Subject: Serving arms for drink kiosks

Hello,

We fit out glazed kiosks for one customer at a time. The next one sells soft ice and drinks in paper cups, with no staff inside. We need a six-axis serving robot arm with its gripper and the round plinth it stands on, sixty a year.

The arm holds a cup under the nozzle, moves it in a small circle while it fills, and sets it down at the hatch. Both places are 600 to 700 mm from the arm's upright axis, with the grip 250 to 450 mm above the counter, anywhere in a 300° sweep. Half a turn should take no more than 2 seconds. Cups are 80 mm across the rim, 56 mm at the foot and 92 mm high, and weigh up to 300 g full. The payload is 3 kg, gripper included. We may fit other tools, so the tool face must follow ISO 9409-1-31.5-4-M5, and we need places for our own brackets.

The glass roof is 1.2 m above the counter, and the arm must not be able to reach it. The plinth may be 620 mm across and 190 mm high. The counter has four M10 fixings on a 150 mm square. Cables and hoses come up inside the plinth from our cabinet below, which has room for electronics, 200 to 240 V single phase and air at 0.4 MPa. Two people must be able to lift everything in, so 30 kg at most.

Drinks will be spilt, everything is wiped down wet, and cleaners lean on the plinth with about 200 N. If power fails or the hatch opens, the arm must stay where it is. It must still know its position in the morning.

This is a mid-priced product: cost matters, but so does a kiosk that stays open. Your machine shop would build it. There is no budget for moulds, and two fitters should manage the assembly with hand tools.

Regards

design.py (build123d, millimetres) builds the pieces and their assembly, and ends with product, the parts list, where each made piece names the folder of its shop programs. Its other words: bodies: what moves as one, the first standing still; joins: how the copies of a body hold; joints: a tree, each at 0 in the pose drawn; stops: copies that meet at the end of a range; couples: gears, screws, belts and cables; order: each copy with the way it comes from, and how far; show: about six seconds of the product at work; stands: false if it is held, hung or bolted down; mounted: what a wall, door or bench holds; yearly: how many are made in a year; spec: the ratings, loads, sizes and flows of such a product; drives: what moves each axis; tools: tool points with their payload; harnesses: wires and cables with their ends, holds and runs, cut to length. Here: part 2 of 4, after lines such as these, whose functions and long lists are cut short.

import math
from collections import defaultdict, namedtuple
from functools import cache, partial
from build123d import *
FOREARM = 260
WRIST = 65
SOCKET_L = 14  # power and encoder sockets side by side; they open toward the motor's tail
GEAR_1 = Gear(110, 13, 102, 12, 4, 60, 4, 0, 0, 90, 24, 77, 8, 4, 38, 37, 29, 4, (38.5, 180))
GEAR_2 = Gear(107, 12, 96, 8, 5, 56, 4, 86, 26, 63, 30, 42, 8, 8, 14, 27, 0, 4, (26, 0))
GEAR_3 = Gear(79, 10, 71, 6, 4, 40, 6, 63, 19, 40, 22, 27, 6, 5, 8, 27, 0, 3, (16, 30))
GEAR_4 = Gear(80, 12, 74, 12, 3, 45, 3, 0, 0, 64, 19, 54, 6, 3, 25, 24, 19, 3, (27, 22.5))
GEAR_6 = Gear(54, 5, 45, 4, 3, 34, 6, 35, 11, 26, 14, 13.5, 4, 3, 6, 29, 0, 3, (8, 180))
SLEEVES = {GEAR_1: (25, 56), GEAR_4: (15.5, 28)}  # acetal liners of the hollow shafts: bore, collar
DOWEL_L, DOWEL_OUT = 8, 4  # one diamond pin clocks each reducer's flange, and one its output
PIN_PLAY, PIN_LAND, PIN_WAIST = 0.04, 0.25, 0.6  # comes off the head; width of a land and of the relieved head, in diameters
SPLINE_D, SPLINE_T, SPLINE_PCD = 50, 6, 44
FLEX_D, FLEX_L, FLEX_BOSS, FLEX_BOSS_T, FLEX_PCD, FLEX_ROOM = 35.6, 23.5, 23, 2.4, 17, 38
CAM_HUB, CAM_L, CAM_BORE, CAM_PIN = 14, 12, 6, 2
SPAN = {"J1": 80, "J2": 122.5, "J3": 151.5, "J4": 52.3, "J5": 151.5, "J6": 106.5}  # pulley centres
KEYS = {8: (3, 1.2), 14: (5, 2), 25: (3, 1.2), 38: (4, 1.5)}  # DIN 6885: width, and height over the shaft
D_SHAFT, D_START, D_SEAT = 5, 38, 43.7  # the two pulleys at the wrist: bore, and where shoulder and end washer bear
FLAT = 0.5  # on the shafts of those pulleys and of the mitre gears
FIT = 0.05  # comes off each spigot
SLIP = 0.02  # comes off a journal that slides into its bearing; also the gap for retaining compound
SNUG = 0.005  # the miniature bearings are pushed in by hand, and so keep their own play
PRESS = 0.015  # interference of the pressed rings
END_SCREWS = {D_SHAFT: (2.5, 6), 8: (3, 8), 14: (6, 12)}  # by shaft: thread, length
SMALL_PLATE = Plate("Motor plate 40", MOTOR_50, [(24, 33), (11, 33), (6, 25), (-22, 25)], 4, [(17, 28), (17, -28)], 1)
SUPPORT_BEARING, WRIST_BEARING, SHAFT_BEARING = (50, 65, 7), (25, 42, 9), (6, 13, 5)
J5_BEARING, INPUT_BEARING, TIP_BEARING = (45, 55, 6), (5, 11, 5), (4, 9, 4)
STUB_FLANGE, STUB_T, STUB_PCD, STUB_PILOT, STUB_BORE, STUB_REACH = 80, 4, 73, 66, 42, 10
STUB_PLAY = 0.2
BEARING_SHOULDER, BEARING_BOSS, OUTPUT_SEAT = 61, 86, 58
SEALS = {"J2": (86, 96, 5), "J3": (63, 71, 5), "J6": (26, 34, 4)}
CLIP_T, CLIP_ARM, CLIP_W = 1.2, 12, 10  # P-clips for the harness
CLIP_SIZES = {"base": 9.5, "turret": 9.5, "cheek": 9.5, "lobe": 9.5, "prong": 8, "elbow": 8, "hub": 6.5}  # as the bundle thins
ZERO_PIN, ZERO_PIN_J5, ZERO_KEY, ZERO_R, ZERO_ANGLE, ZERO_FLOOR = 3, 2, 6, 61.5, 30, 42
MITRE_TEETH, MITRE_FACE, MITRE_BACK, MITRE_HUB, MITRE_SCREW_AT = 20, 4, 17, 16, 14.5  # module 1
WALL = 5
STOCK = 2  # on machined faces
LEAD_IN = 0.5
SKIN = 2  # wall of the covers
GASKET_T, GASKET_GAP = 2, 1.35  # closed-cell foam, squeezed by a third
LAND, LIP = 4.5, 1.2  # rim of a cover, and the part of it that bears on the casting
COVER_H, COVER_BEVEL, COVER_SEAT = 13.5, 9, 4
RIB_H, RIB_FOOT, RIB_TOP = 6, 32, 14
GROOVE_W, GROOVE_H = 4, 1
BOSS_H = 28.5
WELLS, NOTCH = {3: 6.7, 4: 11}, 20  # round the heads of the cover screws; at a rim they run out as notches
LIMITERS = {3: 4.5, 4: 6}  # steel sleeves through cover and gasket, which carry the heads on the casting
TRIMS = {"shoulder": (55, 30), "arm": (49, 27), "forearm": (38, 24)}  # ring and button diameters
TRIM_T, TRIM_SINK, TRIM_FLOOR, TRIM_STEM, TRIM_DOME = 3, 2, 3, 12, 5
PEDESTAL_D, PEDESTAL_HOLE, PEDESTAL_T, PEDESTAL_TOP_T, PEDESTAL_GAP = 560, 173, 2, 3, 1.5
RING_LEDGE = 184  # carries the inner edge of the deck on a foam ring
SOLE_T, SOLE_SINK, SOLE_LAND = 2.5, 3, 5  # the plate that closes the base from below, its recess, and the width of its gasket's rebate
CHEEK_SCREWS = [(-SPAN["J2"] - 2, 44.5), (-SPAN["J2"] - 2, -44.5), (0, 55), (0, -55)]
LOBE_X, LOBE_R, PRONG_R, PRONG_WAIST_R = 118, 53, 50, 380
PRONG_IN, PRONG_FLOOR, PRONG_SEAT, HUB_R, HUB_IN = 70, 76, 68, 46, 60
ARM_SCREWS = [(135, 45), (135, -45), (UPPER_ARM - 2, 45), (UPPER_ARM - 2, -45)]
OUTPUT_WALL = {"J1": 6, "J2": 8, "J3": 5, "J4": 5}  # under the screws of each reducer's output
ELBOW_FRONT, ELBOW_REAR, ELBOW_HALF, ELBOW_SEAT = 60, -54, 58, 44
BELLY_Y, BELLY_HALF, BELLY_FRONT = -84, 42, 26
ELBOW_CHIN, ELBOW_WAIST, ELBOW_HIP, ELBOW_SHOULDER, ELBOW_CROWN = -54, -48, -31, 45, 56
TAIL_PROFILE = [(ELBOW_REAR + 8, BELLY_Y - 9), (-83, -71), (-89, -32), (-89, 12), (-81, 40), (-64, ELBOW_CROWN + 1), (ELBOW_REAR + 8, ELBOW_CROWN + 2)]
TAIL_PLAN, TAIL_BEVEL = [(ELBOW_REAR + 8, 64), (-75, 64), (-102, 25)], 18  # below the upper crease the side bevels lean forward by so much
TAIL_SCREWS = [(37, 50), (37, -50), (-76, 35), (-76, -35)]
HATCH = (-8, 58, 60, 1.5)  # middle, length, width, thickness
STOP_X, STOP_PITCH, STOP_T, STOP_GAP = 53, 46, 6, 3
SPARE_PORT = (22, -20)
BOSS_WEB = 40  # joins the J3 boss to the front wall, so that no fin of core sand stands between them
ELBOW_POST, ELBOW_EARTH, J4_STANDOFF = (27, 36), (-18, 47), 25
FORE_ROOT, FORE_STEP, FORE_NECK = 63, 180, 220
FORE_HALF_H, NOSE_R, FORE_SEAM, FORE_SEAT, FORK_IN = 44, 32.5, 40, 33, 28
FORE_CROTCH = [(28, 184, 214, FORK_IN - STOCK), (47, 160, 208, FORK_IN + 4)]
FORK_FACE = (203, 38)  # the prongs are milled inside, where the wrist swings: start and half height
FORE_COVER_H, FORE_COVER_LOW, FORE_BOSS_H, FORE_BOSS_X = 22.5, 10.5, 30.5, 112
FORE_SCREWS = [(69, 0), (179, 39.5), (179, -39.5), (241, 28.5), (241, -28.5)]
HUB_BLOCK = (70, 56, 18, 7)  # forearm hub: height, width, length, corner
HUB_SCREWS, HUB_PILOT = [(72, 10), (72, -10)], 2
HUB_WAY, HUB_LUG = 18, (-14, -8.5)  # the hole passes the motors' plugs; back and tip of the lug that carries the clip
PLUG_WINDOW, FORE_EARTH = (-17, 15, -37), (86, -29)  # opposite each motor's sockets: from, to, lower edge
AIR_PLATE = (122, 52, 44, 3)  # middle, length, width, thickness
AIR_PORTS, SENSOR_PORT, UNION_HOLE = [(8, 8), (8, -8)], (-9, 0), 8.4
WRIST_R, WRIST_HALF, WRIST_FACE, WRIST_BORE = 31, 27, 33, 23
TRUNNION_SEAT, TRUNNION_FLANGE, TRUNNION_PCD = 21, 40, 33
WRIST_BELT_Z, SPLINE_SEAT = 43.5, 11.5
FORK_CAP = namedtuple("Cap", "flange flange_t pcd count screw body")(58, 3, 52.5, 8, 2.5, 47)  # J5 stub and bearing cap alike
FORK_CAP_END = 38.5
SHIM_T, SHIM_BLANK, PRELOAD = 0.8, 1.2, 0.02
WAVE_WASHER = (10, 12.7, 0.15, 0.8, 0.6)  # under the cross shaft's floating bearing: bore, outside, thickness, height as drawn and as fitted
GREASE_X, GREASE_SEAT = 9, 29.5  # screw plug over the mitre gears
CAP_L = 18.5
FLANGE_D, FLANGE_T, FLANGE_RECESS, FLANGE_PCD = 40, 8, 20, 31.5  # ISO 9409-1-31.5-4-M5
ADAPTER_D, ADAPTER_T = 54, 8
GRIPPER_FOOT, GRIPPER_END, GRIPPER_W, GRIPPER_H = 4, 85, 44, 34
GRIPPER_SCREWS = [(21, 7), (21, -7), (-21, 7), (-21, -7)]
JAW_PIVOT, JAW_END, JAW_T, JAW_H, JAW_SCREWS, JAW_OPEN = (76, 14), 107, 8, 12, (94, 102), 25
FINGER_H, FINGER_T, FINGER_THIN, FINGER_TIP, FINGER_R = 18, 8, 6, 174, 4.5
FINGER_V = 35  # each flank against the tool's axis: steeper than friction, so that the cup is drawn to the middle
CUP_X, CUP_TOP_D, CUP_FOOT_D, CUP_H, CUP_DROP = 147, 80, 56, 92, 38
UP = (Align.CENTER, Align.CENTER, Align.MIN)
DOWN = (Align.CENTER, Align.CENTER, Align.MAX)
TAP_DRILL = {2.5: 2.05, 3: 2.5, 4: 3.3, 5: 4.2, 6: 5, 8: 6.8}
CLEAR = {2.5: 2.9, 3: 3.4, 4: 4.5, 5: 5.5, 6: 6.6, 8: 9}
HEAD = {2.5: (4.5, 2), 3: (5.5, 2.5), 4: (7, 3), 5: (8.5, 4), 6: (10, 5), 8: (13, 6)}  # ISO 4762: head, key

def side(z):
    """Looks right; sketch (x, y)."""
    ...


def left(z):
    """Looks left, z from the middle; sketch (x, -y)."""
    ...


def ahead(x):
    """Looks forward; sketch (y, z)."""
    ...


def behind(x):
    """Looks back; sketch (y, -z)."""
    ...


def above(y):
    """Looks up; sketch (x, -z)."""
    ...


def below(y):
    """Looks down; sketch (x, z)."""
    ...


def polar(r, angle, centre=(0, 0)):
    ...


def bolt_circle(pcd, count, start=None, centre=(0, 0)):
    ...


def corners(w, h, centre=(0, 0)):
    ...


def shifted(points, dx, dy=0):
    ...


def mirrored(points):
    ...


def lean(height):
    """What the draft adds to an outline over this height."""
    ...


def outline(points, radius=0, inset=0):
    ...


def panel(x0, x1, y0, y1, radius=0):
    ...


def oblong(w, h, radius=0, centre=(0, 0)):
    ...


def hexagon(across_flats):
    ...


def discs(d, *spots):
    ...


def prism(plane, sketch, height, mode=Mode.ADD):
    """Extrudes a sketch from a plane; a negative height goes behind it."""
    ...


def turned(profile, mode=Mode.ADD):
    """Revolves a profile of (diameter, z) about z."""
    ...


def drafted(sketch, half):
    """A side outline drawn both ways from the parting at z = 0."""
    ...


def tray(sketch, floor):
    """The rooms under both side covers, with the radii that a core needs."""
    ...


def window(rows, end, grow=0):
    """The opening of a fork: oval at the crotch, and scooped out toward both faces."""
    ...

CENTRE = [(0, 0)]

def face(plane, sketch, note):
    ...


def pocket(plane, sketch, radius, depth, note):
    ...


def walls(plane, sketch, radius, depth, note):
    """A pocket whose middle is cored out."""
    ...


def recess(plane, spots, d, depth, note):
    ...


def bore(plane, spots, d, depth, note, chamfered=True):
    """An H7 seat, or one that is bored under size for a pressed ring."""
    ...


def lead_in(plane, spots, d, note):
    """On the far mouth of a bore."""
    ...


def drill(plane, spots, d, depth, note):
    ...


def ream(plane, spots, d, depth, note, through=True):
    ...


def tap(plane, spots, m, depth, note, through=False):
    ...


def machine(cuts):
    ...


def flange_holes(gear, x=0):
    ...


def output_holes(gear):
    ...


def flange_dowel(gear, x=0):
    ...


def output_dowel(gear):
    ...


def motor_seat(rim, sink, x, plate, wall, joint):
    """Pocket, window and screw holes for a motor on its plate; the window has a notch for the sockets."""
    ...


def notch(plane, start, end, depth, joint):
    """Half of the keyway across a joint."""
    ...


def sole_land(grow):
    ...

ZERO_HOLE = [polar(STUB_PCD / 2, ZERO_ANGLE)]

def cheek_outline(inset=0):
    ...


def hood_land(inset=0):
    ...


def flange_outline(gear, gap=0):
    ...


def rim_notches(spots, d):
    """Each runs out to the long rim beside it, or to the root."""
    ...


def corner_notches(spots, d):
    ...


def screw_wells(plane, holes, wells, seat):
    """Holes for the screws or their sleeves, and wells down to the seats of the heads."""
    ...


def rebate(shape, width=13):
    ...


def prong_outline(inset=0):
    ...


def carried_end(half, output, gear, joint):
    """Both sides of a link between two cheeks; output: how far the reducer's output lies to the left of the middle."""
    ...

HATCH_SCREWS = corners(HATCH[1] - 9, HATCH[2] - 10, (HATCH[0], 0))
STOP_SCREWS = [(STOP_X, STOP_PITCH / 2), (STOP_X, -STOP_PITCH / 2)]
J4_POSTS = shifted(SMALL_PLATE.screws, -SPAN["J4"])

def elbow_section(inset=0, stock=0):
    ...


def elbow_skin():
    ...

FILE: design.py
@cache
def elbow_casting():
    output, front = PRONG_SEAT - GEAR_3.out_l, ELBOW_SEAT - STOCK
    with BuildPart() as room:
        prism(ahead(-70), elbow_section(WALL), 140)
        prism(side(-60), outline([(-70, BELLY_Y + 7), (BELLY_FRONT, BELLY_Y + 7), (front, -63), (front, 46), (30, 52), (-70, 52)]), 120, Mode.INTERSECT)
        prism(left(GEAR_4.flange / 2 + 1.5), discs(GEAR_3.body + 19) + panel(0, ELBOW_SEAT, -BOSS_WEB / 2, BOSS_WEB / 2), 30, Mode.SUBTRACT)
        prism(left(output - OUTPUT_WALL["J3"] - STOCK), discs(OUTPUT_SEAT - 2 * STOCK), 30, Mode.SUBTRACT)
        prism(side(ELBOW_HALF - 11), discs(BEARING_BOSS), 30, Mode.SUBTRACT)
        prism(ahead(-70), discs(12, *TAIL_SCREWS) + oblong(12, 20, 5, (ELBOW_EARTH[0], ELBOW_EARTH[1] + 4)), 31, Mode.SUBTRACT)
        prism(above(ELBOW_CROWN), discs(18, SPARE_PORT), -10, Mode.SUBTRACT)
    with BuildPart() as p:
        add(elbow_skin())
        add(drafted(discs(2 * HUB_R - 6), ELBOW_HALF + STOCK))
        add(room.part, mode=Mode.SUBTRACT)
        prism(left(output + 2 * STOCK), discs(GEAR_3.body - STOCK), 30, Mode.SUBTRACT)
        prism(side(40), discs(BEARING_SHOULDER - 2 * STOCK), 30, Mode.SUBTRACT)
        prism(ahead(30), discs(GEAR_4.out - STOCK), 40, Mode.SUBTRACT)
        prism(below(BELLY_Y + 10), oblong(40, 42, 8, (HATCH[0], 0)), 20, Mode.SUBTRACT)
    return p.part


def elbow_cuts():
    front, rear, wall = ahead(ELBOW_FRONT), behind(ELBOW_REAR), ELBOW_FRONT - ELBOW_SEAT
    posts = [*J4_POSTS, ELBOW_POST]
    return [face(left(ELBOW_HALF), oblong(130, 110), "left side"),
            face(side(ELBOW_HALF), oblong(130, 110), "right side"),
            *carried_end(ELBOW_HALF, PRONG_SEAT - GEAR_3.out_l, GEAR_3, "J3"),
            tap(left(ELBOW_HALF), STOP_SCREWS, 5, 12, "stop block screws"),
            tap(left(ELBOW_HALF), [(46, 42), (46, -35)], 5, 7, "accessory holes"),
            face(rear, panel(-90, 60, -65, 65), "tail face"),
            bore(behind(ELBOW_SEAT - STOCK), CENTRE, GEAR_4.flange, STOCK, "J4 reducer pilot", False),
            recess(behind(ELBOW_SEAT - STOCK), [(y, -z) for y, z in posts], 20, STOCK, "post seats"),
            tap(rear, [*TAIL_SCREWS, (ELBOW_EARTH[0], -ELBOW_EARTH[1])], 4, 9, "tail cover screws and earth screw"),
            face(front, oblong(120, 124), "nose"),
            recess(front, CENTRE, GEAR_4.out + 1.5, wall + STOCK, "room for the J4 output"),
            recess(front, flange_holes(GEAR_4), 6, 6, "counterbores"),
            drill(front.offset(-6), flange_holes(GEAR_4), CLEAR[3], wall + STOCK - 6, "J4 reducer screws"),
            ream(front, flange_dowel(GEAR_4), GEAR_4.dowel, wall + STOCK, "J4 reducer dowel"),
            tap(front, posts, 4, wall + STOCK, "posts", True),
            face(below(BELLY_Y), panel(-62, 30, -45, 45), "belly"),
            pocket(below(BELLY_Y), oblong(HATCH[1] + 1, HATCH[2] + 1, 4.5, (HATCH[0], 0)), 4.5, 2, "hatch seat"),
            tap(below(BELLY_Y + 2), HATCH_SCREWS, 3, 5, "hatch screws", True),
            notch(above(ELBOW_CROWN), (ELBOW_FRONT - 3, 0), (ELBOW_FRONT + 4, 0), ELBOW_CROWN - ZERO_FLOOR, "J4"),
            recess(above(ELBOW_CROWN), [SPARE_PORT], 12, 5, "spare port seat"),
            tap(above(ELBOW_CROWN - 5), [SPARE_PORT], 5, 5, "spare air port", True)]


def make_elbow_housing():
    with BuildPart() as p:
        add(elbow_casting())
        machine(elbow_cuts())
    return p.part


def tail_skin(inset=0):
    plan, crease = outline(mirrored(TAIL_PLAN), inset=inset).face(), TAIL_PROFILE[2][1]
    with BuildPart() as p:
        prism(ahead(ELBOW_REAR), elbow_section(inset), -40)
        prism(side(-60), outline(TAIL_PROFILE, 3, inset), 120, Mode.INTERSECT)
        loft([above(-100) * Pos(TAIL_BEVEL, 0) * plan, above(crease) * plan, above(100) * plan], ruled=True, mode=Mode.INTERSECT)
    return p.part


def make_elbow_cover():
    with BuildPart() as room:
        add(tail_skin(SKIN))
        prism(behind(ELBOW_REAR), corner_notches(TAIL_SCREWS, WELLS[4] + 2 * SKIN), 40, Mode.SUBTRACT)
        prism(behind(ELBOW_REAR), elbow_section() - elbow_section(LAND), GASKET_GAP + SKIN, Mode.SUBTRACT)
    with BuildPart() as p:
        add(tail_skin())
        add(room.part, mode=Mode.SUBTRACT)
        prism(behind(ELBOW_REAR), elbow_section(LIP), GASKET_GAP, Mode.SUBTRACT)
        screw_wells(behind(ELBOW_REAR), discs(LIMITERS[4], *TAIL_SCREWS), corner_notches(TAIL_SCREWS, WELLS[4]), COVER_SEAT)
    return p.part


def hatch_blank():
    return oblong(HATCH[1], HATCH[2], 4, (HATCH[0], 0)) - discs(CLEAR[3], *HATCH_SCREWS)


def make_elbow_hatch():
    with BuildPart() as p:
        extrude(hatch_blank(), HATCH[3])
    return p.part


def stop_blank():
    """Hollowed to clear the cast hub of the upper arm."""
    return oblong(13, STOP_PITCH + 16, 5, (STOP_X, 0)) - discs(2 * (HUB_R + STOP_GAP))


def stop_cuts():
    return [drill(side(STOP_T), STOP_SCREWS, CLEAR[5], STOP_T, "screw holes")]


def make_stop_block():
    with BuildPart() as p:
        extrude(stop_blank(), STOP_T)
        machine(stop_cuts())
    return p.part


# ---- Forearm
J5_MOTOR_X, J6_MOTOR_X = FOREARM - SPAN["J5"], FOREARM - SPAN["J6"]
HUB_X = ELBOW_SEAT + GEAR_4.out_l - HUB_PILOT
HUB_CLIP = (-CLIP_SIZES["hub"] / 2 - CLIP_T, HUB_BLOCK[2] - CLIP_W / 2 - 0.5)  # its seat below the J4 axis, and its middle along the hub
AIR_SCREWS = corners(AIR_PLATE[1] - 9, AIR_PLATE[2] - 9)
AIR_SEAT = Plane((AIR_PLATE[0], FORE_HALF_H + 2, 0), (1, 0, 0), (0, 1, 0))
WRIST_BEARING_Z = FORK_IN + WRIST_BEARING[2]


def forearm_outline(inset=0, stock=0):
    root, high, nose = FORE_ROOT + inset - stock, FORE_HALF_H - inset, NOSE_R - inset
    with BuildSketch() as s:
        with BuildLine():
            Polyline(*mirrored([(FOREARM, nose), (FORE_NECK, nose), (FORE_STEP + 6, high), (root, high)]))
            ThreePointArc((FOREARM, -nose), (FOREARM + nose, 0), (FOREARM, nose))
        make_face()
        fillet(s.vertices().filter_by_position(Axis.X, FORE_STEP, FORE_NECK + 1), 50)
    return s.sketch


@cache
def forearm_skin():
    """Before the fork is cored."""
    with BuildPart() as p:
        add(drafted(forearm_outline(-lean(FORE_SEAM), STOCK), FORE_SEAM + STOCK))
        add(drafted(oblong(AIR_PLATE[1] + 2, 8, 0, (AIR_PLATE[0], FORE_HALF_H)), AIR_PLATE[2] / 2 + 1))
    return p.part


@cache
def forearm_casting():
    inner = FORE_HALF_H - 4.5
    with BuildPart() as room:
        prism(ahead(HUB_X + HUB_BLOCK[2] + 4), oblong(2 * inner, 2 * FORK_IN, 4), 110)
        prism(ahead(50), oblong(HUB_BLOCK[0] - 6, HUB_BLOCK[1] - 6, 6), 40)
        add(window(FORE_CROTCH, 310, 4.5), mode=Mode.SUBTRACT)
    with BuildPart() as p:
        add(forearm_skin())
        add(window(FORE_CROTCH, 310), mode=Mode.SUBTRACT)
        add(room.part, mode=Mode.SUBTRACT)
        nose = panel(FORE_SCREWS[-1][0], 300, -40, 40) - discs(FORK_CAP.flange + 1 - 2 * STOCK, (FOREARM, 0))
        add(tray(forearm_outline(3.5) - discs(8, *FORE_SCREWS) - nose, FORE_SEAT + STOCK), mode=Mode.SUBTRACT)
        prism(side(-50), discs(FORK_CAP.body - 2 * STOCK, (FOREARM, 0)) + panel(J5_MOTOR_X - 22, J6_MOTOR_X + 22, -21.5, 21.5, 5), 100, Mode.SUBTRACT)
        for x, hand in ((J5_MOTOR_X, 1), (J6_MOTOR_X, -1)):
            prism(Plane.XY, panel(x + PLUG_WINDOW[0], x + PLUG_WINDOW[1], PLUG_WINDOW[2], 0, 5), hand * 50, Mode.SUBTRACT)
    return p.part


def forearm_cuts():
    lt, rt, sink, wall = left(FORE_SEAM), side(FORE_SEAM), FORE_SEAM - FORE_SEAT, FORE_SEAT - FORK_IN
    both = [cut for rim, shim in ((lt, 0), (rt, SHIM_T)) for cut in (
        face(rim, forearm_outline(-2, STOCK), "cover face"),
        tap(rim, FORE_SCREWS, 3, 6, "cover screws"),
        recess(rim, HUB_SCREWS, 9, sink, "hub screw seats"),
        drill(rim.offset(-sink), HUB_SCREWS, CLEAR[4], wall + 3, "hub screws"),
        recess(rim, [(FOREARM, 0)], FORK_CAP.flange + 1, sink + shim, "flange seat"),
        tap(rim.offset(-sink - shim), flange_holes(FORK_CAP, FOREARM), FORK_CAP.screw, wall + STOCK - shim, "flange screws", True))]
    return [*both,
            bore(left(FORE_SEAT), [(FOREARM, 0)], FORK_CAP.body, wall + STOCK + 1, "J5 stub pilot"),
            bore(left(STOCK - FORK_IN), [(FOREARM, 0)], FORK_CAP.body, wall + 2 * STOCK, "bearing cap pilot, in line", False),
            lead_in(side(FORE_SEAT - SHIM_T), [(FOREARM, 0)], FORK_CAP.body, "bearing cap pilot"),
            ream(lt.offset(-sink), flange_dowel(FORK_CAP, FOREARM), 3, wall + STOCK, "J5 stub dowel"),
            ream(side(FORE_SEAT - SHIM_T), flange_dowel(FORK_CAP, FOREARM), ZERO_PIN_J5, wall + STOCK - SHIM_T, "J5 zero hole"),
            walls(above(FORK_FACE[1]), panel(FORK_FACE[0], FOREARM + NOSE_R + 13, -FORK_IN, FORK_IN, 10.5), 10.5, 2 * FORK_FACE[1], "inner faces of the fork"),
            *motor_seat(lt, sink, J5_MOTOR_X, SMALL_PLATE, wall + 0.5, "J5"),
            *motor_seat(rt, sink, J6_MOTOR_X, SMALL_PLATE, wall + 0.5, "J6"),
            recess(rt, [FORE_EARTH], 14, sink, "earth lug seat"),
            tap(rt.offset(-sink), [FORE_EARTH], 4, wall, "earth screw", True),
            face(behind(FORE_ROOT), oblong(96, 90), "root"),
            pocket(behind(FORE_ROOT), oblong(*HUB_BLOCK[:2], HUB_BLOCK[3]), HUB_BLOCK[3], HUB_X + HUB_BLOCK[2] - FORE_ROOT, "hub socket"),
            notch(above(FORE_HALF_H + 1), (FORE_ROOT - 4, 0), (FORE_ROOT + 3, 0), FORE_HALF_H + 1 - ZERO_FLOOR, "J4"),
            face(AIR_SEAT, oblong(AIR_PLATE[1] + 6, AIR_PLATE[2] + 6), "air plate pad"),
            pocket(AIR_SEAT, oblong(AIR_PLATE[1] - 17, AIR_PLATE[2] - 14, 5), 5, 7, "air plate window"),
            tap(AIR_SEAT, AIR_SCREWS, 3, 7, "air plate screws", True)]


def make_forearm():
    with BuildPart() as p:
        add(forearm_casting())
        machine(forearm_cuts())
    return p.part


def hub_blank():
    return oblong(HUB_BLOCK[0] - FIT, HUB_BLOCK[1] - FIT, HUB_BLOCK[3] + 0.5)


def hub_room(long, wide):
    """Leaves a lug standing for the clip, and is relieved for the tip of the clip's tab."""
    (back, tip), seat = HUB_LUG, HUB_CLIP[0]
    with BuildSketch() as s:
        add(oblong(long, wide, 8) + panel(seat, seat + 9, -CLIP_ARM - 9.5, 0, 4.2) - panel(back, seat, -wide, tip))
        fillet(s.vertices().filter_by(lambda v: abs(v.X - back) < 0.01 and v.Y < tip - 1), 4.2)
    return s.sketch


def hub_cuts():
    top, wall, wide, long, room = side(HUB_BLOCK[2]), OUTPUT_WALL["J4"], (HUB_BLOCK[1] - FIT) / 2, 62, 38
    deep, clip_screw = HUB_BLOCK[2] - HUB_PILOT - wall, [(-CLIP_ARM, -HUB_CLIP[1])]
    return [pocket(top, hub_room(long, room), 4.2, deep, "cable room"),
            pocket(top, panel(long / 2 - 12, long / 2 + 10, -CLIP_ARM - 4.5, -CLIP_ARM + 4.5, 4.2), 4.2, deep, "way for the key to the clip"),
            recess(top, [spot for spot in output_holes(GEAR_4) if abs(spot[1]) > 1], 8, deep, "room for the heads"),
            drill(top.offset(-deep), output_holes(GEAR_4), CLEAR[3], wall, "J4 screws"),
            drill(behind(-HUB_BLOCK[0] / 2), clip_screw, CLEAR[4], 7, "way for the tap"),
            tap(behind(HUB_LUG[0]), clip_screw, 4, HUB_CLIP[0] - HUB_LUG[0], "clip screw", True),
            bore(left(0), CENTRE, GEAR_4.out, HUB_PILOT, "pilot on the J4 output"),
            bore(left(-HUB_PILOT), CENTRE, HUB_WAY, wall, "way for the harness"),
            ream(left(-HUB_PILOT), output_dowel(GEAR_4), GEAR_4.dowel, wall, "J4 dowel"),
            tap(above(wide), [(y, HUB_X - x) for x, y in HUB_SCREWS], 4, 8, "forearm screws"),
            tap(below(-wide), [(y, x - HUB_X) for x, y in HUB_SCREWS], 4, 8, "forearm screws")]


def make_forearm_hub():
    with BuildPart() as p:
        extrude(hub_blank(), HUB_BLOCK[2])
        chamfer(p.edges().group_by(Axis.Z)[-1], LEAD_IN)
        machine(hub_cuts())
    return p.part


def air_plate_blank():
    return oblong(*AIR_PLATE[1:3], 4) - discs(CLEAR[3], *AIR_SCREWS) - discs(UNION_HOLE, *AIR_PORTS) - discs(CLEAR[5], SENSOR_PORT)


def make_air_plate():
    with BuildPart() as p:
        extrude(air_plate_blank(), AIR_PLATE[3])
    return p.part


# ---- Wrist
SPLINE_SCREWS = bolt_circle(SPLINE_PCD, 8, 0)[1:]  # the front one makes way for the mitre gear
SPLINE_DOWEL = [polar(SPLINE_PCD / 2, 157.5)]
FLEX_SCREWS, FLEX_SEAT = bolt_circle(FLEX_PCD, 6), SPLINE_SEAT + FLEX_L
CAM_PIN_AT = SPLINE_SEAT + (SPLINE_T + CAM_L) / 2
END_THREAD = tap(side(D_SEAT - 0.4), CENTRE, 2.5, 5.5, "end screw")
TRUNNION_SCREWS = bolt_circle(TRUNNION_PCD, 3, 60)
J6_SEAT = WRIST_FACE + GEAR_6.flange_t
J6_OUTPUT = J6_SEAT + GEAR_6.out_l


def wrist_blank():
    with BuildSketch() as s:
        with BuildLine():
            crown = polar(WRIST_R, 84)
            Polyline(*mirrored([crown, (WRIST_FACE, GEAR_6.flange / 2 + 0.7)]))
            ThreePointArc(crown, (-WRIST_R, 0), (crown[0], -crown[1]))
        make_face()
    return s.sketch


def wrist_cuts():
    seat, floor, pilot = side(TRUNNION_SEAT), left(SPLINE_SEAT), GEAR_6.hub_h + 0.5
    return [recess(side(WRIST_HALF), CENTRE, TRUNNION_FLANGE + 1, WRIST_HALF - TRUNNION_SEAT, "trunnion seat"),
            bore(seat, CENTRE, WRIST_BORE + 1, TRUNNION_SEAT + 3, "mitre gear room"),
            tap(seat, TRUNNION_SCREWS, 3, 6.5, "trunnion screws"),
            ream(side(WRIST_HALF), flange_dowel(FORK_CAP), ZERO_PIN_J5, 4, "J5 zero hole", False),
            bore(left(WRIST_HALF), CENTRE, J5_BEARING[1] - PRESS, J5_BEARING[2], "J5 bearing seat"),
            bore(left(WRIST_HALF - J5_BEARING[2]), CENTRE, SPLINE_D, WRIST_HALF - J5_BEARING[2] - SPLINE_SEAT, "circular spline seat"),
            recess(floor, CENTRE, FLEX_ROOM, 1, "room for the flexspline"),
            bore(floor.offset(-1), CENTRE, TIP_BEARING[1] - PRESS / 2, TIP_BEARING[2], "input bearing seat"),
            drill(floor.offset(-1), CENTRE, TIP_BEARING[1] - 2, SPLINE_SEAT - 3, "to drive that bearing out"),
            pocket(floor, panel(7.5, SPLINE_D / 2 - 0.5, -7, 7, 4.2), 4.2, 4, "window over the mitre gear"),
            tap(floor, SPLINE_SCREWS, 3, 7, "circular spline screws"),
            ream(floor, SPLINE_DOWEL, 3, DOWEL_OUT + 0.5, "circular spline dowel", False),
            bore(ahead(WRIST_FACE), CENTRE, GEAR_6.hub, pilot, "J6 reducer pilot"),
            recess(ahead(WRIST_FACE - pilot), CENTRE, WRIST_BORE - 0.5, 20.3, "way for the mitre gear"),
            tap(ahead(WRIST_FACE), flange_holes(GEAR_6), 3, 7, "J6 reducer screws"),
            ream(ahead(WRIST_FACE), [(0, GEAR_6.pcd / 2)], GEAR_6.dowel, DOWEL_OUT + 0.5, "J6 reducer dowel", False),
            recess(above(WRIST_R), [(GREASE_X, 0)], 8, WRIST_R - GREASE_SEAT, "grease plug seat"),
            tap(above(GREASE_SEAT), [(GREASE_X, 0)], 4, 8, "grease plug"),
            drill(above(GREASE_SEAT), [(GREASE_X, 0)], TAP_DRILL[4], 20, "grease way")]


def make_wrist_housing():
    with BuildPart() as p:
        extrude(wrist_blank(), WRIST_HALF, both=True)
        chamfer(p.edges().group_by(Axis.Z)[-1] + p.edges().group_by(Axis.Z)[0], LEAD_IN)
        machine(wrist_cuts())
    return p.part


def trunnion_profile():
    """The inner bearing takes the mitre gear's thrust on its shoulder; the outer one floats on a wave washer."""
    c, pilot, top, low = 0.3, WRIST_BORE + 1 - FIT, WRIST_BEARING_Z, MITRE_BACK + 1
    journal, seat, wide = WRIST_BEARING[0] - SLIP, SHAFT_BEARING[1] + SNUG, SHAFT_BEARING[2]
    floor = top - wide - WAVE_WASHER[4]
    inside = [(seat + 2 * c, low), (seat, low + c), (seat, low + wide), (seat - 1.6, low + wide), (seat - 1.6, floor), (seat, floor), (seat, top - c), (seat + 2 * c, top)]
    return [*inside, (journal - 1, top), (journal, top - LEAD_IN), (journal, FORK_IN), (journal + 2, FORK_IN), (journal + 2, TRUNNION_SEAT + 3),
            (TRUNNION_FLANGE, TRUNNION_SEAT + 3), (TRUNNION_FLANGE, TRUNNION_SEAT), (pilot, TRUNNION_SEAT), (pilot, low + c), (pilot - 2 * c, low)]


def trunnion_cuts():
    return [drill(left(-TRUNNION_SEAT), TRUNNION_SCREWS, CLEAR[3], 3, "screw holes")]


def make_wrist_trunnion():
    with BuildPart() as p:
        turned(trunnion_profile())
        machine(trunnion_cuts())
    return p.part


def fork_cap_outside():
    """From the outer face to the pilot's end."""
    c, pilot, top = 0.3, FORK_CAP.body - SLIP, FORE_SEAT + FORK_CAP.flange_t
    return [(pilot - 1, FORK_CAP_END), (pilot, FORK_CAP_END - LEAD_IN), (pilot, top), (FORK_CAP.flange - 2 * c, top), (FORK_CAP.flange, top - c),
            (FORK_CAP.flange, FORE_SEAT), (pilot, FORE_SEAT), (pilot, FORK_IN + c), (pilot - 2 * c, FORK_IN)]


def fork_cap_holes():
    return drill(side(FORE_SEAT + FORK_CAP.flange_t), flange_holes(FORK_CAP), CLEAR[FORK_CAP.screw], FORK_CAP.flange_t, "screw holes")


def bearing_cap_profile():
    """Its shoulder preloads both wrist bearings. It takes the right one with it when it is drawn off, which bares the trunnion's screws."""
    seat, shoulder = WRIST_BEARING[1] - PRESS, WRIST_BEARING_Z - PRELOAD
    return [(seat + 0.6, FORK_IN), (seat, FORK_IN + 0.3), (seat, shoulder), (seat - 4, shoulder), (seat - 4, FORK_CAP_END), *fork_cap_outside()]


def bearing_cap_cuts():
    return [fork_cap_holes(), tap(side(FORE_SEAT + FORK_CAP.flange_t), flange_dowel(FORK_CAP), 3, FORK_CAP.flange_t, "plug of the zero hole", True)]


def make_bearing_cap():
    with BuildPart() as p:
        turned(bearing_cap_profile())
        machine(bearing_cap_cuts())
    return p.part


def shim_blank():
    return discs(FORK_CAP.flange) - discs(FORK_CAP.body + 0.3) - discs(CLEAR[FORK_CAP.screw], *flange_holes(FORK_CAP), *flange_dowel(FORK_CAP))


def make_j5_shim():
    with BuildPart() as p:
        extrude(shim_blank(), SHIM_T)
    return p.part


def j5_stub_profile():
    """Holds the flexspline inside and the left wrist bearing outside; the input bearing's outer ring centres the flexspline."""
    journal, tip, seat, lip = J5_BEARING[0] - SLIP, WRIST_HALF - J5_BEARING[2], INPUT_BEARING[1] + SLIP, FORK_CAP.body - SLIP - 0.6
    inside = [(FLEX_ROOM + 1, tip), (FLEX_ROOM, tip + LEAD_IN), (FLEX_ROOM, FLEX_SEAT), (seat + 0.6, FLEX_SEAT), (seat, FLEX_SEAT + 0.3), (seat, D_START), (seat - 1.5, D_START), (seat - 1.5, FORK_CAP_END)]
    return [*inside, *fork_cap_outside(), (lip, WRIST_HALF), (journal, WRIST_HALF), (journal, tip + LEAD_IN), (journal - 1, tip)]


def j5_stub_cuts():
    return [fork_cap_holes(),
            ream(side(FORE_SEAT + FORK_CAP.flange_t), flange_dowel(FORK_CAP), 3, FORK_CAP.flange_t, "dowel"),
            tap(side(FORK_CAP_END), FLEX_SCREWS, 4, FORK_CAP_END - FLEX_SEAT, "flexspline screws", True)]


def make_j5_stub():
    with BuildPart() as p:
        turned(j5_stub_profile())
        machine(j5_stub_cuts())
    return p.part


def pulley_end():
    top, d = END_THREAD.plane.origin.Z, D_SHAFT - SLIP
    return [(0, top), (d - 0.6, top), (d, top - 0.3)]


def pulley_flat():
    return pocket(ahead(D_SHAFT / 2), panel(-9, 9, D_START, 52), 3, FLAT, "pulley flat")


def j5_shaft_profile():
    tip, low, cam = TIP_BEARING[0] - SLIP / 2, SPLINE_SEAT - 1 - TIP_BEARING[2], CAM_BORE - SLIP / 2
    step, collar = SPLINE_SEAT - 0.5, D_START - INPUT_BEARING[2]
    return [(0, low), *pulley_end(), (pulley_end()[-1][0], collar), (6.6, collar), (8, collar - 0.7), (8, SPLINE_SEAT + CAM_L), (cam, SPLINE_SEAT + CAM_L),
            (cam, step + 0.3), (cam - 0.6, step), (tip, step), (tip, low + LEAD_IN), (tip - 1, low)]


def j5_shaft_cuts():
    return [pulley_flat(), drill(ahead(CAM_BORE / 2), [(0, CAM_PIN_AT)], CAM_PIN, CAM_BORE, "cross pin")]


def make_j5_shaft():
    with BuildPart() as p:
        turned(j5_shaft_profile())
        machine([*j5_shaft_cuts(), END_THREAD])
    return p.part


def cross_shaft_profile(stock=0):
    d = SHAFT_BEARING[0] - SNUG + 2 * stock
    return [(0, 9), *pulley_end(), (pulley_end()[-1][0], D_START), (8, D_START), (8, WRIST_BEARING_Z), (d, WRIST_BEARING_Z), (d, 9 + LEAD_IN), (d - 1, 9)]


def cross_shaft_cuts():
    return [pulley_flat(), pocket(ahead(3.1), panel(-9, 9, 5, MITRE_BACK), 3, FLAT + 0.1, "gear flat")]


def make_cross_shaft():
    with BuildPart() as p:
        turned(cross_shaft_profile())
        machine([*cross_shaft_cuts(), END_THREAD])
    return p.part


def nose_cap_profile():
    d, (_, seal, wide), body = GEAR_6.flange, SEALS["J6"], GEAR_6.body
    inside = [(body + 1, 0), (body, LEAD_IN), (body, GEAR_6.body_l + 1), (28, GEAR_6.body_l + 1), (28, CAP_L - wide), (seal, CAP_L - wide), (seal, CAP_L - LEAD_IN), (seal + 1, CAP_L)]
    return [*inside, (d - 1, CAP_L), (d, CAP_L - LEAD_IN), (d, 0)]


def rim_notch(plane, d, depth):
    return notch(plane, (-d / 2 - 4, 0), (-d / 2, 0), depth, "J6")


def nose_cap_cuts():
    return [recess(side(CAP_L), flange_holes(GEAR_6), 6, 4, "counterbores"),
            drill(side(CAP_L - 4), flange_holes(GEAR_6), CLEAR[3], CAP_L - 4, "screw holes"),
            rim_notch(side(CAP_L), GEAR_6.flange, 5)]


def make_nose_cap():
    with BuildPart() as p:
        turned(nose_cap_profile())
        machine(nose_cap_cuts())
    return p.part


def tool_flange_profile():
    """ISO 9409-1-31.5-4-M5; the face is z = 0."""
    c, foot, neck = LEAD_IN, J6_OUTPUT - WRIST, GEAR_6.out
    inside = [(0, foot - 1.5), (0, -6), (FLANGE_RECESS, -6), (FLANGE_RECESS, -c), (FLANGE_RECESS + 2 * c, 0)]
    return [*inside, (FLANGE_D - 2 * c, 0), (FLANGE_D, -c), (FLANGE_D, -FLANGE_T), (neck, -FLANGE_T), (neck, foot + c), (neck - 2 * c, foot),
            (8 - FIT, foot), (8 - FIT, foot - 1.2), (7.4, foot - 1.5)]


def tool_flange_cuts():
    return [tap(side(0), bolt_circle(FLANGE_PCD, 4), 5, FLANGE_T, "tool screws", True),
            ream(side(0), [(FLANGE_PCD / 2, 0)], 5, FLANGE_T, "tool dowel"),
            ream(side(-6), output_dowel(GEAR_6), GEAR_6.dowel, 7, "J6 dowel"),
            recess(side(-6), output_holes(GEAR_6), 6, 3, "counterbores"),
            drill(side(-9), output_holes(GEAR_6), CLEAR[3], 4, "J6 screws")]


def make_tool_flange():
    with BuildPart() as p:
        turned(tool_flange_profile())
        machine(tool_flange_cuts())
    return p.part

# ---- Gripper
def adapter_profile():
    spigot = FLANGE_RECESS - FIT
    return [(0, -3), (0, ADAPTER_T), (ADAPTER_D - 1, ADAPTER_T), (ADAPTER_D, ADAPTER_T - LEAD_IN), (ADAPTER_D, LEAD_IN), (ADAPTER_D - 1, 0), (spigot, 0), (spigot, -2.5), (spigot - 1, -3)]


def adapter_cuts():
    top = side(ADAPTER_T)
    return [recess(top, bolt_circle(FLANGE_PCD, 4), 9, 5.3, "counterbores"),
            drill(top.offset(-5.3), bolt_circle(FLANGE_PCD, 4), CLEAR[5], ADAPTER_T - 5.3, "tool screws"),
            ream(top, [(FLANGE_PCD / 2, 0)], 5, ADAPTER_T, "tool dowel"),
            tap(top, GRIPPER_SCREWS, 3, ADAPTER_T, "gripper screws", True),
            rim_notch(top, ADAPTER_D, ADAPTER_T + 0.5)]


def make_gripper_adapter():
    with BuildPart() as p:
        turned(adapter_profile())
        machine(adapter_cuts())
    return p.part


def cup_radius(height):
    return CUP_FOOT_D / 2 + (CUP_TOP_D - 4 - CUP_FOOT_D) / 2 * height / CUP_H


def flank(r, x):
    """A point of the V that touches a circle of radius r about the cup's axis; x along the tool, y outward."""
    return x, r / math.cos(math.radians(FINGER_V)) - abs(x - CUP_X) * math.tan(math.radians(FINGER_V))


def finger_blank(hand):
    """A crook, as wide inside as the cup is at its lower edge."""
    r, root, start = cup_radius(CUP_DROP - FINGER_H / 2), JAW_PIVOT[1] + JAW_T / 2, GRIPPER_END + 4
    back = cup_radius(CUP_DROP) + FINGER_THIN
    heel = CUP_X - (flank(r, CUP_X)[1] - root) / math.tan(math.radians(FINGER_V))
    tip = flank(r, FINGER_TIP - 3)
    points = [(start, root), (heel, root), flank(r, CUP_X), tip, polar(back - r, 90 - FINGER_V, tip), flank(back, CUP_X),
              (JAW_END + 9, root + 19), (JAW_END + 1, root + FINGER_T), (start, root + FINGER_T)]
    with BuildSketch() as s:
        add(outline([(x, hand * y) for x, y in points]))
        fillet(s.vertices().filter_by_position(Axis.X, JAW_END, CUP_X + 1), FINGER_R)
        fillet(s.vertices().sort_by(Axis.X)[:2] + s.vertices().sort_by(Axis.X)[-2:], 2)
    return s.sketch


def finger_vee(hand, z):
    """What is cut away for the cup at a height."""
    r = cup_radius(CUP_DROP + z)
    return outline([(x, hand * y) for x, y in (flank(r, CUP_X + dx) for dx in (-50, 0, 50))], FINGER_R)


def finger_cuts(hand):
    reach = JAW_PIVOT[1] + JAW_T / 2 + FINGER_T
    return [drill(above(reach) if hand > 0 else below(-reach), [(x, 0) for x in JAW_SCREWS], CLEAR[3], FINGER_T, "jaw screws")]


def make_finger(hand):
    """Both flanks lean as the cup's wall does, and touch it over their whole height."""
    with BuildPart() as p:
        extrude(finger_blank(1), FINGER_H / 2, both=True)
        loft([side(z) * finger_vee(1, z).face() for z in (-FINGER_H / 2, FINGER_H / 2)], ruled=True, mode=Mode.SUBTRACT)
        machine(finger_cuts(1))
        if hand < 0:
            mirror(about=Plane.XZ, mode=Mode.REPLACE)
    return p.part


# ---- Drive pieces that the joints share
def stub_profile():
    c, d, tip = LEAD_IN, SUPPORT_BEARING[0] + PRESS, -STUB_REACH - SUPPORT_BEARING[2]
    inside = [(STUB_BORE + 3, tip), (STUB_BORE, tip + 1.5), (STUB_BORE, STUB_T - 4), (STUB_BORE + 8, STUB_T)]
    return [*inside, (STUB_FLANGE - 1, STUB_T), (STUB_FLANGE, STUB_T - c), (STUB_FLANGE, 0), (STUB_PILOT - STUB_PLAY, 0), (STUB_PILOT - STUB_PLAY, -7), (STUB_PILOT - 2, -8),
            (d + 3, -8), (d + 3, -STUB_REACH), (d, -STUB_REACH), (d, tip + c), (d - 2 * c, tip)]


def stub_cuts():
    return [drill(side(STUB_T), bolt_circle(STUB_PCD, 6, 0), CLEAR[3], STUB_T, "screw holes"), tap(side(STUB_T), ZERO_HOLE, 4, STUB_T, "plug of the zero hole", True)]


def make_support_stub():
    with BuildPart() as p:
        turned(stub_profile())
        machine(stub_cuts())
    return p.part


def sleeve_profile(gear):
    """Keeps the harness off the fast hollow shaft; z = 0 is the reducer's output face."""
    tube, tip = gear.hollow - 0.6, -gear.out_l - gear.shaft_l - 1.5
    way, collar = SLEEVES[gear]
    return [(way + 1.2, tip), (way, tip + 1), (way, -1.5), (way + 3, 0), (collar - 0.7, 0), (collar - 0.1, -0.3), (collar - 0.1, -2), (tube, -2), (tube, tip + 0.3), (tube - 0.4, tip)]


def make_sleeve(gear):
    with BuildPart() as p:
        turned(sleeve_profile(gear))
    return p.part


def motor_plate_blank(plate):
    with BuildSketch() as s:
        add(outline(mirrored(plate.half), 3))
        Circle(plate.motor.pilot / 2 + 0.1, mode=Mode.SUBTRACT)
        with Locations(*plate.screws):
            SlotCenterToCenter(2 * plate.travel, CLEAR[4], mode=Mode.SUBTRACT)
    return s.sketch


def motor_plate_cuts(plate):
    return [tap(side(plate.thick), bolt_circle(plate.motor.pcd, 4), plate.motor.screw, plate.thick, "motor screws", True)]


def make_motor_plate(plate):
    with BuildPart() as p:
        extrude(motor_plate_blank(plate), plate.thick)
        machine(motor_plate_cuts(plate))
    return p.part


# ---- Side covers and their trim
def rib(x0, x1, z, high, foot, top):
    with BuildPart() as p:
        loft([side(z - 1) * panel(x0, x1, -foot / 2, foot / 2, 3).face(), side(z + high) * panel(x0 + 9, x1 - 9, -top / 2, top / 2, 3).face()], ruled=True)
    return p.part


def bevelled(shape, inset=0):
    with BuildPart() as p:
        prism(Plane.XY, shape(inset), COVER_H - inset)
        chamfer(p.edges().group_by(Axis.Z)[-1], COVER_BEVEL - inset / 2)
        if not inset:
            fillet(p.edges().group_by(Axis.Z)[-1], 3)
    return p.part


def trim_boss(x, foot, top, trim):
    r = TRIMS[trim][0] / 2
    with BuildPart() as p:
        with Locations((x, 0, foot - 1)):
            Cone(r + 9, r + 3.5, top - foot + 1, align=UP)
        fillet(p.edges().sort_by(Axis.Z)[-1], 2.5)
    return p.part


def trim_seat(x, top, trim):
    d = TRIMS[trim][0]
    prism(side(1), discs(d + 3, (x, 0)), top - TRIM_SINK - TRIM_FLOOR - 1, Mode.SUBTRACT)
    prism(side(top), discs(d + 0.6, (x, 0)), -TRIM_SINK, Mode.SUBTRACT)
    prism(side(top), discs(CLEAR[3], (x, 0)), -10, Mode.SUBTRACT)


def side_cover(shape, screws, boss_x, rib_span, groove_span, trim):
    with BuildPart() as room:
        add(bevelled(shape, SKIN))
        add(rib(rib_span[0] + 3, rib_span[1] - 3, COVER_H - SKIN, RIB_H - GROOVE_H, RIB_FOOT - 4, RIB_TOP - 2))
        prism(Plane.XY, rim_notches(screws, WELLS[4] + 2 * SKIN), 20, Mode.SUBTRACT)
        prism(Plane.XY, shape() - shape(LAND), GASKET_GAP + SKIN, Mode.SUBTRACT)
    with BuildPart() as p:
        add(bevelled(shape))
        add(rib(*rib_span, COVER_H, RIB_H, RIB_FOOT, RIB_TOP))
        add(trim_boss(boss_x, COVER_H, BOSS_H, trim))
        add(room.part, mode=Mode.SUBTRACT)
        prism(side(COVER_H + RIB_H), panel(*groove_span, -GROOVE_W / 2, GROOVE_W / 2, 1.5), -GROOVE_H, Mode.SUBTRACT)
        trim_seat(boss_x, BOSS_H, trim)
        prism(Plane.XY, rebate(shape), GASKET_GAP, Mode.SUBTRACT)
        screw_wells(Plane.XY, discs(LIMITERS[4], *screws), rim_notches(screws, WELLS[4]), COVER_SEAT)
    return p.part


def make_turret_cover():
    return side_cover(cheek_outline, CHEEK_SCREWS, 0, (-160, 0), (-153, -45), "shoulder")


def make_arm_cover():
    return side_cover(prong_outline, ARM_SCREWS, LOBE_X, (LOBE_X, 297), (157, 282), "arm")


def forearm_cover_steps(rise=0):
    """The cover seen from above: high over the motors, low beside the wrist."""
    high, low = FORE_COVER_H + rise, FORE_COVER_LOW + rise
    return outline([(50, 1), (50, -high), (FORE_STEP - 8 + rise / 2, -high), (FORE_STEP + 12 + rise / 2, -low), (300, -low), (300, 1)])


def forearm_cover_body(inset=0):
    shoulders = ((55, 0, 24), (150, 9, 18), (300, 9, 18))  # x, height at the edge, half width of the crown
    with BuildPart() as p:
        prism(Plane.XY, forearm_outline(inset), FORE_COVER_H + 1)
        prism(above(-50), forearm_cover_steps(-inset), 100, Mode.INTERSECT)
        loft([ahead(x) * outline([(y, z) for z, y in mirrored([(-5, 50), (knee, 50), (FORE_COVER_H + 3, top)])], inset=inset).face() for x, knee, top in shoulders], ruled=True, mode=Mode.INTERSECT)
        bevel = outline([(NOSE_R + 1 - inset, 6 - inset / 2), (NOSE_R + 1, 13), (NOSE_R - 6 - inset, 13 - inset / 2)])
        revolve(Plane((FOREARM, 0, 0), (0, -1, 0), (-1, 0, 0)) * bevel, Axis((FOREARM, 0, 0), (0, 0, 1)), 180, mode=Mode.SUBTRACT)
    return p.part


def make_forearm_cover():
    with BuildPart() as room:
        add(forearm_cover_body(SKIN))
        prism(Plane.XY, rim_notches(FORE_SCREWS, WELLS[3] + 2 * SKIN), 30, Mode.SUBTRACT)
        prism(Plane.XY, forearm_outline() - forearm_outline(LAND), GASKET_GAP + SKIN, Mode.SUBTRACT)
    with BuildPart() as p:
        add(forearm_cover_body())
        prism(above(-6), (forearm_cover_steps(2) - forearm_cover_steps(-1)) & panel(FORE_BOSS_X, FOREARM + 20, -40, 0), 12)
        prism(above(-GROOVE_W / 2), panel(143, FOREARM + 13, -40, 0) - forearm_cover_steps(2 - GROOVE_H), GROOVE_W, Mode.SUBTRACT)
        add(trim_boss(FORE_BOSS_X, FORE_COVER_H - 3, FORE_BOSS_H, "forearm"))
        add(room.part, mode=Mode.SUBTRACT)
        trim_seat(FORE_BOSS_X, FORE_BOSS_H, "forearm")
        prism(Plane.XY, rebate(forearm_outline), GASKET_GAP, Mode.SUBTRACT)
        screw_wells(Plane.XY, discs(LIMITERS[3], *FORE_SCREWS), rim_notches(FORE_SCREWS, WELLS[3]), COVER_SEAT + 1)
    return p.part


def gasket_blank(shape, screws=(), m=0):
    if not screws:
        return shape(LIP + 0.3) - shape(LAND)
    return shape(LIP + 0.3) - (shape(LAND) - discs(2 * m + 2, *screws)) - discs(LIMITERS[m], *screws)


def sole_gasket_blank():
    return sole_land(SOLE_LAND - 0.3) - sole_land(0.7)


def deck_gasket_blank():
    return discs(RING_LEDGE - 1) - discs(PEDESTAL_HOLE)


GASKETS = {"turret": partial(gasket_blank, cheek_outline, CHEEK_SCREWS, 4), "arm": partial(gasket_blank, prong_outline, ARM_SCREWS, 4),
           "forearm": partial(gasket_blank, forearm_outline, FORE_SCREWS, 3), "elbow": partial(gasket_blank, elbow_section, TAIL_SCREWS, 4),
           "hood": partial(gasket_blank, hood_land), "sole": sole_gasket_blank, "deck": deck_gasket_blank}


def make_gasket(link):
    """Free thickness; the cover presses it down to the depth of its rebate."""
    with BuildPart() as p:
        prism(Plane.XY, GASKETS[link](), GASKET_T)
    return p.part


def trim_ring_profile(trim):
    d = TRIMS[trim][0]
    return [(TRIM_STEM, 0), (TRIM_STEM, TRIM_T), (d - 2, TRIM_T), (d, TRIM_T - 1), (d, 0)]


def make_trim_ring(trim):
    with BuildPart() as p:
        turned(trim_ring_profile(trim))
    return p.part


def button_dome(trim):
    """Radius of the dome, and where its rim lies."""
    r, rise = TRIMS[trim][1] / 2, TRIM_DOME - 1.5
    return (r * r + rise * rise) / (2 * rise), TRIM_T + 1.5


BUTTON_THREAD = tap(left(-0.3), CENTRE, 3, 5.5, "fixing screw")


def make_trim_button(trim):
    r, stem, (dome, rim) = TRIMS[trim][1] / 2, TRIM_STEM / 2 - 0.05, button_dome(trim)
    with BuildPart() as p:
        with BuildSketch(Plane.XZ):
            with BuildLine():
                Polyline((0, TRIM_T + TRIM_DOME), (0, 0.3), (stem, 0.3), (stem, TRIM_T), (r, TRIM_T), (r, rim))
                RadiusArc((r, rim), (0, TRIM_T + TRIM_DOME), -dome)
            make_face()
        revolve(axis=Axis.Z)
        machine([BUTTON_THREAD])
    return p.part


# ---- Bought parts
def make_screw(m, length):
    head, key = HEAD[m]
    with BuildPart() as p:
        turned([(0, -length), (0, m), (head - m / 5, m), (head, 0.9 * m), (head, 0), (m, 0), (m, -length)])
        prism(side(m), hexagon(key), -0.55 * m, Mode.SUBTRACT)
    return p.part


def make_washer_screw(m, length, washer):
    """Its captive washer lies on z = 0."""
    with BuildPart() as p:
        Cylinder(washer[0] / 2, washer[1], align=UP)
        with Locations((0, 0, washer[1])):
            add(make_screw(m, length))
    return p.part


def make_button_screw(m, length):
    head, high = 1.9 * m, 0.55 * m
    with BuildPart() as p:
        turned([(0, -length), (0, high), (0.46 * head, high), (0.88 * head, high / 2), (head, 0.15 * high), (head, 0), (m, 0), (m, -length)])
        prism(side(high), hexagon((m + 1) / 2), -2 * high / 3, Mode.SUBTRACT)
    return p.part


def make_flat_screw(m, length):
    head = 2.24 * m
    with BuildPart() as p:
        turned([(0, -length), (0, 0), (head, 0), (m, (m - head) / 2), (m, -length)])
        prism(Plane.XY, hexagon(2 * m / 3), -0.4 * m, Mode.SUBTRACT)
    return p.part


def make_buffer(d, high, m, stud):
    with BuildPart() as p:
        turned([(0, -stud), (0, high), (d - 2, high), (d, high - 1), (d, 0), (m, 0), (m, -stud)])
        prism(side(high), hexagon(m / 2), -3, Mode.SUBTRACT)
    return p.part


def make_set_screw(m, length):
    with BuildPart() as p:
        Cylinder(m / 2, length, align=DOWN)
        prism(Plane.XY, hexagon(m / 2), -m / 2, Mode.SUBTRACT)
    return p.part


def make_dowel(d, length):
    with BuildPart() as p:
        Cylinder(d / 2, length, align=UP)
        chamfer(p.edges().filter_by(GeomType.CIRCLE), LEAD_IN)
    return p.part


def make_diamond_pin(d):
    """The round shank stands on z = 0; the head is relieved toward +x and -x."""
    shank, head, neck, land = d - SLIP, d - PIN_PLAY, DOWEL_L - DOWEL_OUT, PIN_LAND * d / 2
    with BuildPart() as p:
        turned([(0, 0), (0, DOWEL_L), (head - 2 * LEAD_IN, DOWEL_L), (head, DOWEL_L - LEAD_IN), (head, neck), (shank, neck), (shank, LEAD_IN), (shank - 2 * LEAD_IN, 0)])
        diamond = outline(mirrored([(PIN_WAIST * d / 2, 0), (land, d / 2), (-land, d / 2), (-PIN_WAIST * d / 2, 0)]))
        prism(side(neck), discs(2 * d) - diamond, DOWEL_OUT, Mode.SUBTRACT)
    return p.part


def make_standoff(m, length):
    with BuildPart() as p:
        extrude(hexagon(HEAD[m][0]), length)
        Cylinder(m / 2, 6, align=DOWN)
        prism(side(length), discs(m), -9, Mode.SUBTRACT)
    return p.part


def make_ring(inside, outside, width):
    with BuildPart() as p:
        turned([(inside, 0), (inside, width), (outside, width), (outside, 0)])
    return p.part


def make_bearing_ring(sizes, outer):
    inside, outside, width = sizes
    race, groove, skin = inside + (outside - inside) / 3 + 0.1 * outer, (outside - inside) / 7, outside if outer else inside
    with BuildPart() as p:
        turned([(skin, 0), (race, 0), (race, width / 3), (race - groove, width / 2), (race, 2 * width / 3), (race, width), (skin, width)])
    return p.part


def make_wave_washer(inside, outside, thick, high, _):
    crests = [(k * outside / 4, (high - thick) / 2 * (-1) ** k) for k in range(-3, 4)]
    with BuildPart() as p:
        prism(ahead(-outside), outline([*shifted(crests, 0, -thick / 2), *shifted(crests[::-1], 0, thick / 2)]), 2 * outside)
        prism(side(-high), discs(outside) - discs(inside), 2 * high, Mode.INTERSECT)
    return p.part


def make_lip_seal(shaft, seat, width):
    with BuildPart() as p:
        turned([(shaft, 0.5), (shaft, 1), (shaft + 2, width), (seat + 0.3, width), (seat + 0.3, 0), (seat - 2, 0), (seat - 2, width - 1), (shaft + 3, width - 1), (shaft + 1.6, 0.5)])
    return p.part


def make_v_ring():
    """Free size: it is stretched over the output, and its lip is bent up by the base ring."""
    d = GEAR_1.out
    with BuildPart() as p:
        turned([(d - 2, 3), (d - 2, 8), (d + 8, 8), (d + 10, 4), (d + 4, 3.6), (d + 13, 0.8), (d + 13, -0.3), (d + 11, -0.3)])
    return p.part


def shaft_flat(d, start, end):
    prism(side(start), panel(d / 2 - FLAT, d, -d, d), end - start, Mode.SUBTRACT)


def shaft_key(d, start, end):
    width, high = KEYS[d]
    prism(side(start), panel(d / 2 - 1, d / 2 + high, -width / 2, width / 2), end - start)


def motor_sockets(motor):
    return [(hand * (motor.socket_w + 1) / 4, (motor.side + motor.socket_h) / 2) for hand in (1, -1)]


def rotor_profile(motor, gap=0):
    """Shaft, magnets, brake disc and encoder disc."""
    d, n = motor.shaft + gap / 4, motor.length
    steps = [(0.5 * motor.side, 0.15 * n, 0.5 * n), (0.65 * motor.side, 0.66 * n, 0.69 * n), (0.55 * motor.side, 0.88 * n, 0.9 * n)]
    rings = [point for wide, a, b in steps for point in ((d, gap - a), (wide + 2 * gap, gap - a), (wide + 2 * gap, -b - gap), (d, -b - gap))]
    return [(0, motor.shaft_l), (d, motor.shaft_l), *rings[:-1], (0, rings[-1][1])]


def make_motor(motor):
    """The face is z = 0, the two sockets stand on +y."""
    w, holes = motor.side, bolt_circle(motor.pcd, 4)
    with BuildPart() as p:
        prism(Plane.XY, oblong(w, w) & discs(motor.pcd + 7), 18 - motor.length)
        prism(side(-motor.flange), discs(HEAD[motor.screw][0] + 3, *holes), -motor.length, Mode.SUBTRACT)
        turned([(0, 2.5), (motor.pilot, 2.5), (motor.pilot, 18 - motor.length), (w - 4, 18 - motor.length), (w - 4, 3 - motor.length), (w - 10, -motor.length), (0, -motor.length)])
        for x, y in motor_sockets(motor):
            prism(side(-motor.socket_at), oblong((motor.socket_w - 1) / 2, motor.socket_h + 2, 1.5, (x, y - 1)), SOCKET_L)
        prism(Plane.XY, discs(CLEAR[motor.screw], *holes), -motor.flange, Mode.SUBTRACT)
        turned(rotor_profile(motor, 0.3), Mode.SUBTRACT)
    return p.part


def make_rotor(motor):
    with BuildPart() as p:
        turned(rotor_profile(motor))
        shaft_key(motor.shaft, motor.shaft_l / 3, motor.shaft_l - 2)
    return p.part


def output_profile(g, gap=0):
    """Output flange with its crossed roller race; on a cup type the flexspline follows."""
    race = -g.body_l + 3 if g.body else 3
    return [(g.out + gap, -g.out_l), (g.out + gap, race - 2), (g.out + 4 + gap, race), (g.out + gap, race + 2)]


def shoulder(g):
    """The input shaft behind its pulley."""
    return g.shaft if g is GEAR_6 else g.shaft + 3


def make_reducer(g):
    top, way = g.flange_t + g.hub_h, shoulder(g) + 0.1
    outside = [(way, top), (g.hub, top), (g.hub, g.flange_t), (g.flange, g.flange_t), (g.flange, 0)]
    with BuildPart() as p:
        if g.hollow:
            hat = g.out_pcd - 10
            turned([*outside, (g.out + 0.1, 0), *output_profile(g, 0.1)[1:], (g.out + 0.1, g.flange_t - 3), (hat, g.flange_t - 3), (hat, 6 - g.out_l), (hat - 1, 6 - g.out_l), (hat - 1, g.flange_t - 3), (way, g.flange_t - 3)])
        else:
            turned([*outside, (g.body, 0), (g.body, LEAD_IN - g.body_l), (g.body - 1, -g.body_l), (g.out + 0.1, -g.body_l), *output_profile(g, 0.1)[1:], (g.out + 0.1, g.flange_t - 2), (way, g.flange_t - 2)])
        prism(Plane.XY, discs(g.screw if g is GEAR_4 else CLEAR[g.screw], *flange_holes(g)) + discs(g.dowel, *flange_dowel(g)), g.flange_t, Mode.SUBTRACT)
        if g is GEAR_2:
            prism(side(top), flange_outline(g), -top - g.body_l, Mode.INTERSECT)
    return p.part


def thread_depth(g):
    return 1.5 * g.out_screw + 2


def make_reducer_output(g):
    with BuildPart() as p:
        if g.hollow:
            teeth, way = g.out_pcd - 9.8, g.hollow
            collar = SLEEVES[g][1]
            turned([*output_profile(g), (g.out, g.flange_t - 3.5), (teeth, g.flange_t - 3.5), (teeth, 4 - g.out_l), (way, 4 - g.out_l), (way, 2 - g.out_l), (collar, 2 - g.out_l), (collar, -g.out_l)])
        else:
            floor = thread_depth(g) + 0.5 - g.out_l
            turned([*output_profile(g), (g.out, g.flange_t - 2.5), (g.out - 1, g.flange_t - 2.5), (g.out - 1, floor), (0, floor), (0, 2 - g.out_l), (8, 2 - g.out_l), (8, -g.out_l)])
        prism(side(-g.out_l), discs(g.out_screw, *output_holes(g)), thread_depth(g), Mode.SUBTRACT)
        prism(side(-g.out_l), discs(g.dowel, *output_dowel(g)), DOWEL_OUT + 0.5, Mode.SUBTRACT)
    return p.part


def make_wave_generator(g, seat):
    """seat: where the pulley begins."""
    with BuildPart() as p:
        if g.hollow:
            cam, low = g.out_pcd - 11.4, 5 - g.out_l
            turned([(g.hollow, low), (g.hollow, g.shaft_l), (g.shaft, g.shaft_l), (g.shaft, seat), (shoulder(g), seat), (shoulder(g), low + 8), (cam, low + 8), (cam, low)])
        else:
            cam, high = g.out - 1.4, g.flange_t - 2.5
            turned([(0, high - g.out / 6), (0, g.shaft_l), (g.shaft, g.shaft_l), (g.shaft, high), (cam, high), (cam, high - g.out / 6)])
        if g is GEAR_6:
            shaft_flat(g.shaft, g.flange_t + g.hub_h + 0.5, g.shaft_l)
        else:
            shaft_key(g.shaft, seat + 0.5, g.shaft_l - 0.5)
        if g.shaft in END_SCREWS:
            prism(side(high), discs(shoulder(g)), seat - high)
            prism(side(g.shaft_l), discs(END_SCREWS[g.shaft][0]), -END_SCREWS[g.shaft][1], Mode.SUBTRACT)
    return p.part


def make_circular_spline():
    """The three parts of the J5 set share z, counted from the wrist's middle to the left."""
    with BuildPart() as p:
        prism(side(SPLINE_SEAT), discs(SPLINE_D) - discs(FLEX_D + 0.2) - discs(CLEAR[3], *bolt_circle(SPLINE_PCD, 8, 0)) - discs(3, *SPLINE_DOWEL), SPLINE_T)
    return p.part


def make_flexspline():
    web, boss, way = FLEX_SEAT - 1.2, FLEX_SEAT - FLEX_BOSS_T, INPUT_BEARING[1]
    with BuildPart() as p:
        turned([(FLEX_D, SPLINE_SEAT), (FLEX_D, web), (FLEX_BOSS, web), (FLEX_BOSS, FLEX_SEAT), (way, FLEX_SEAT), (way, boss), (FLEX_BOSS + 1, boss),
                (FLEX_BOSS + 1, web - 0.5), (FLEX_D - 1, web - 0.5), (FLEX_D - 1, SPLINE_SEAT)])
        prism(side(boss), discs(CLEAR[4], *FLEX_SCREWS), FLEX_BOSS_T, Mode.SUBTRACT)
    return p.part


def make_j5_wave_generator():
    cam, top = FLEX_D - 1.4, SPLINE_SEAT + SPLINE_T
    with BuildPart() as p:
        turned([(CAM_BORE, SPLINE_SEAT), (cam, SPLINE_SEAT), (cam, top), (CAM_HUB, top), (CAM_HUB, SPLINE_SEAT + CAM_L), (CAM_BORE, SPLINE_SEAT + CAM_L)])
        prism(ahead(-CAM_HUB), discs(CAM_PIN, (0, CAM_PIN_AT)), 2 * CAM_HUB, Mode.SUBTRACT)
    return p.part


def pulley_d(belt):
    return round(belt.teeth * belt.pitch / math.pi - 2 * belt.sink, 2)
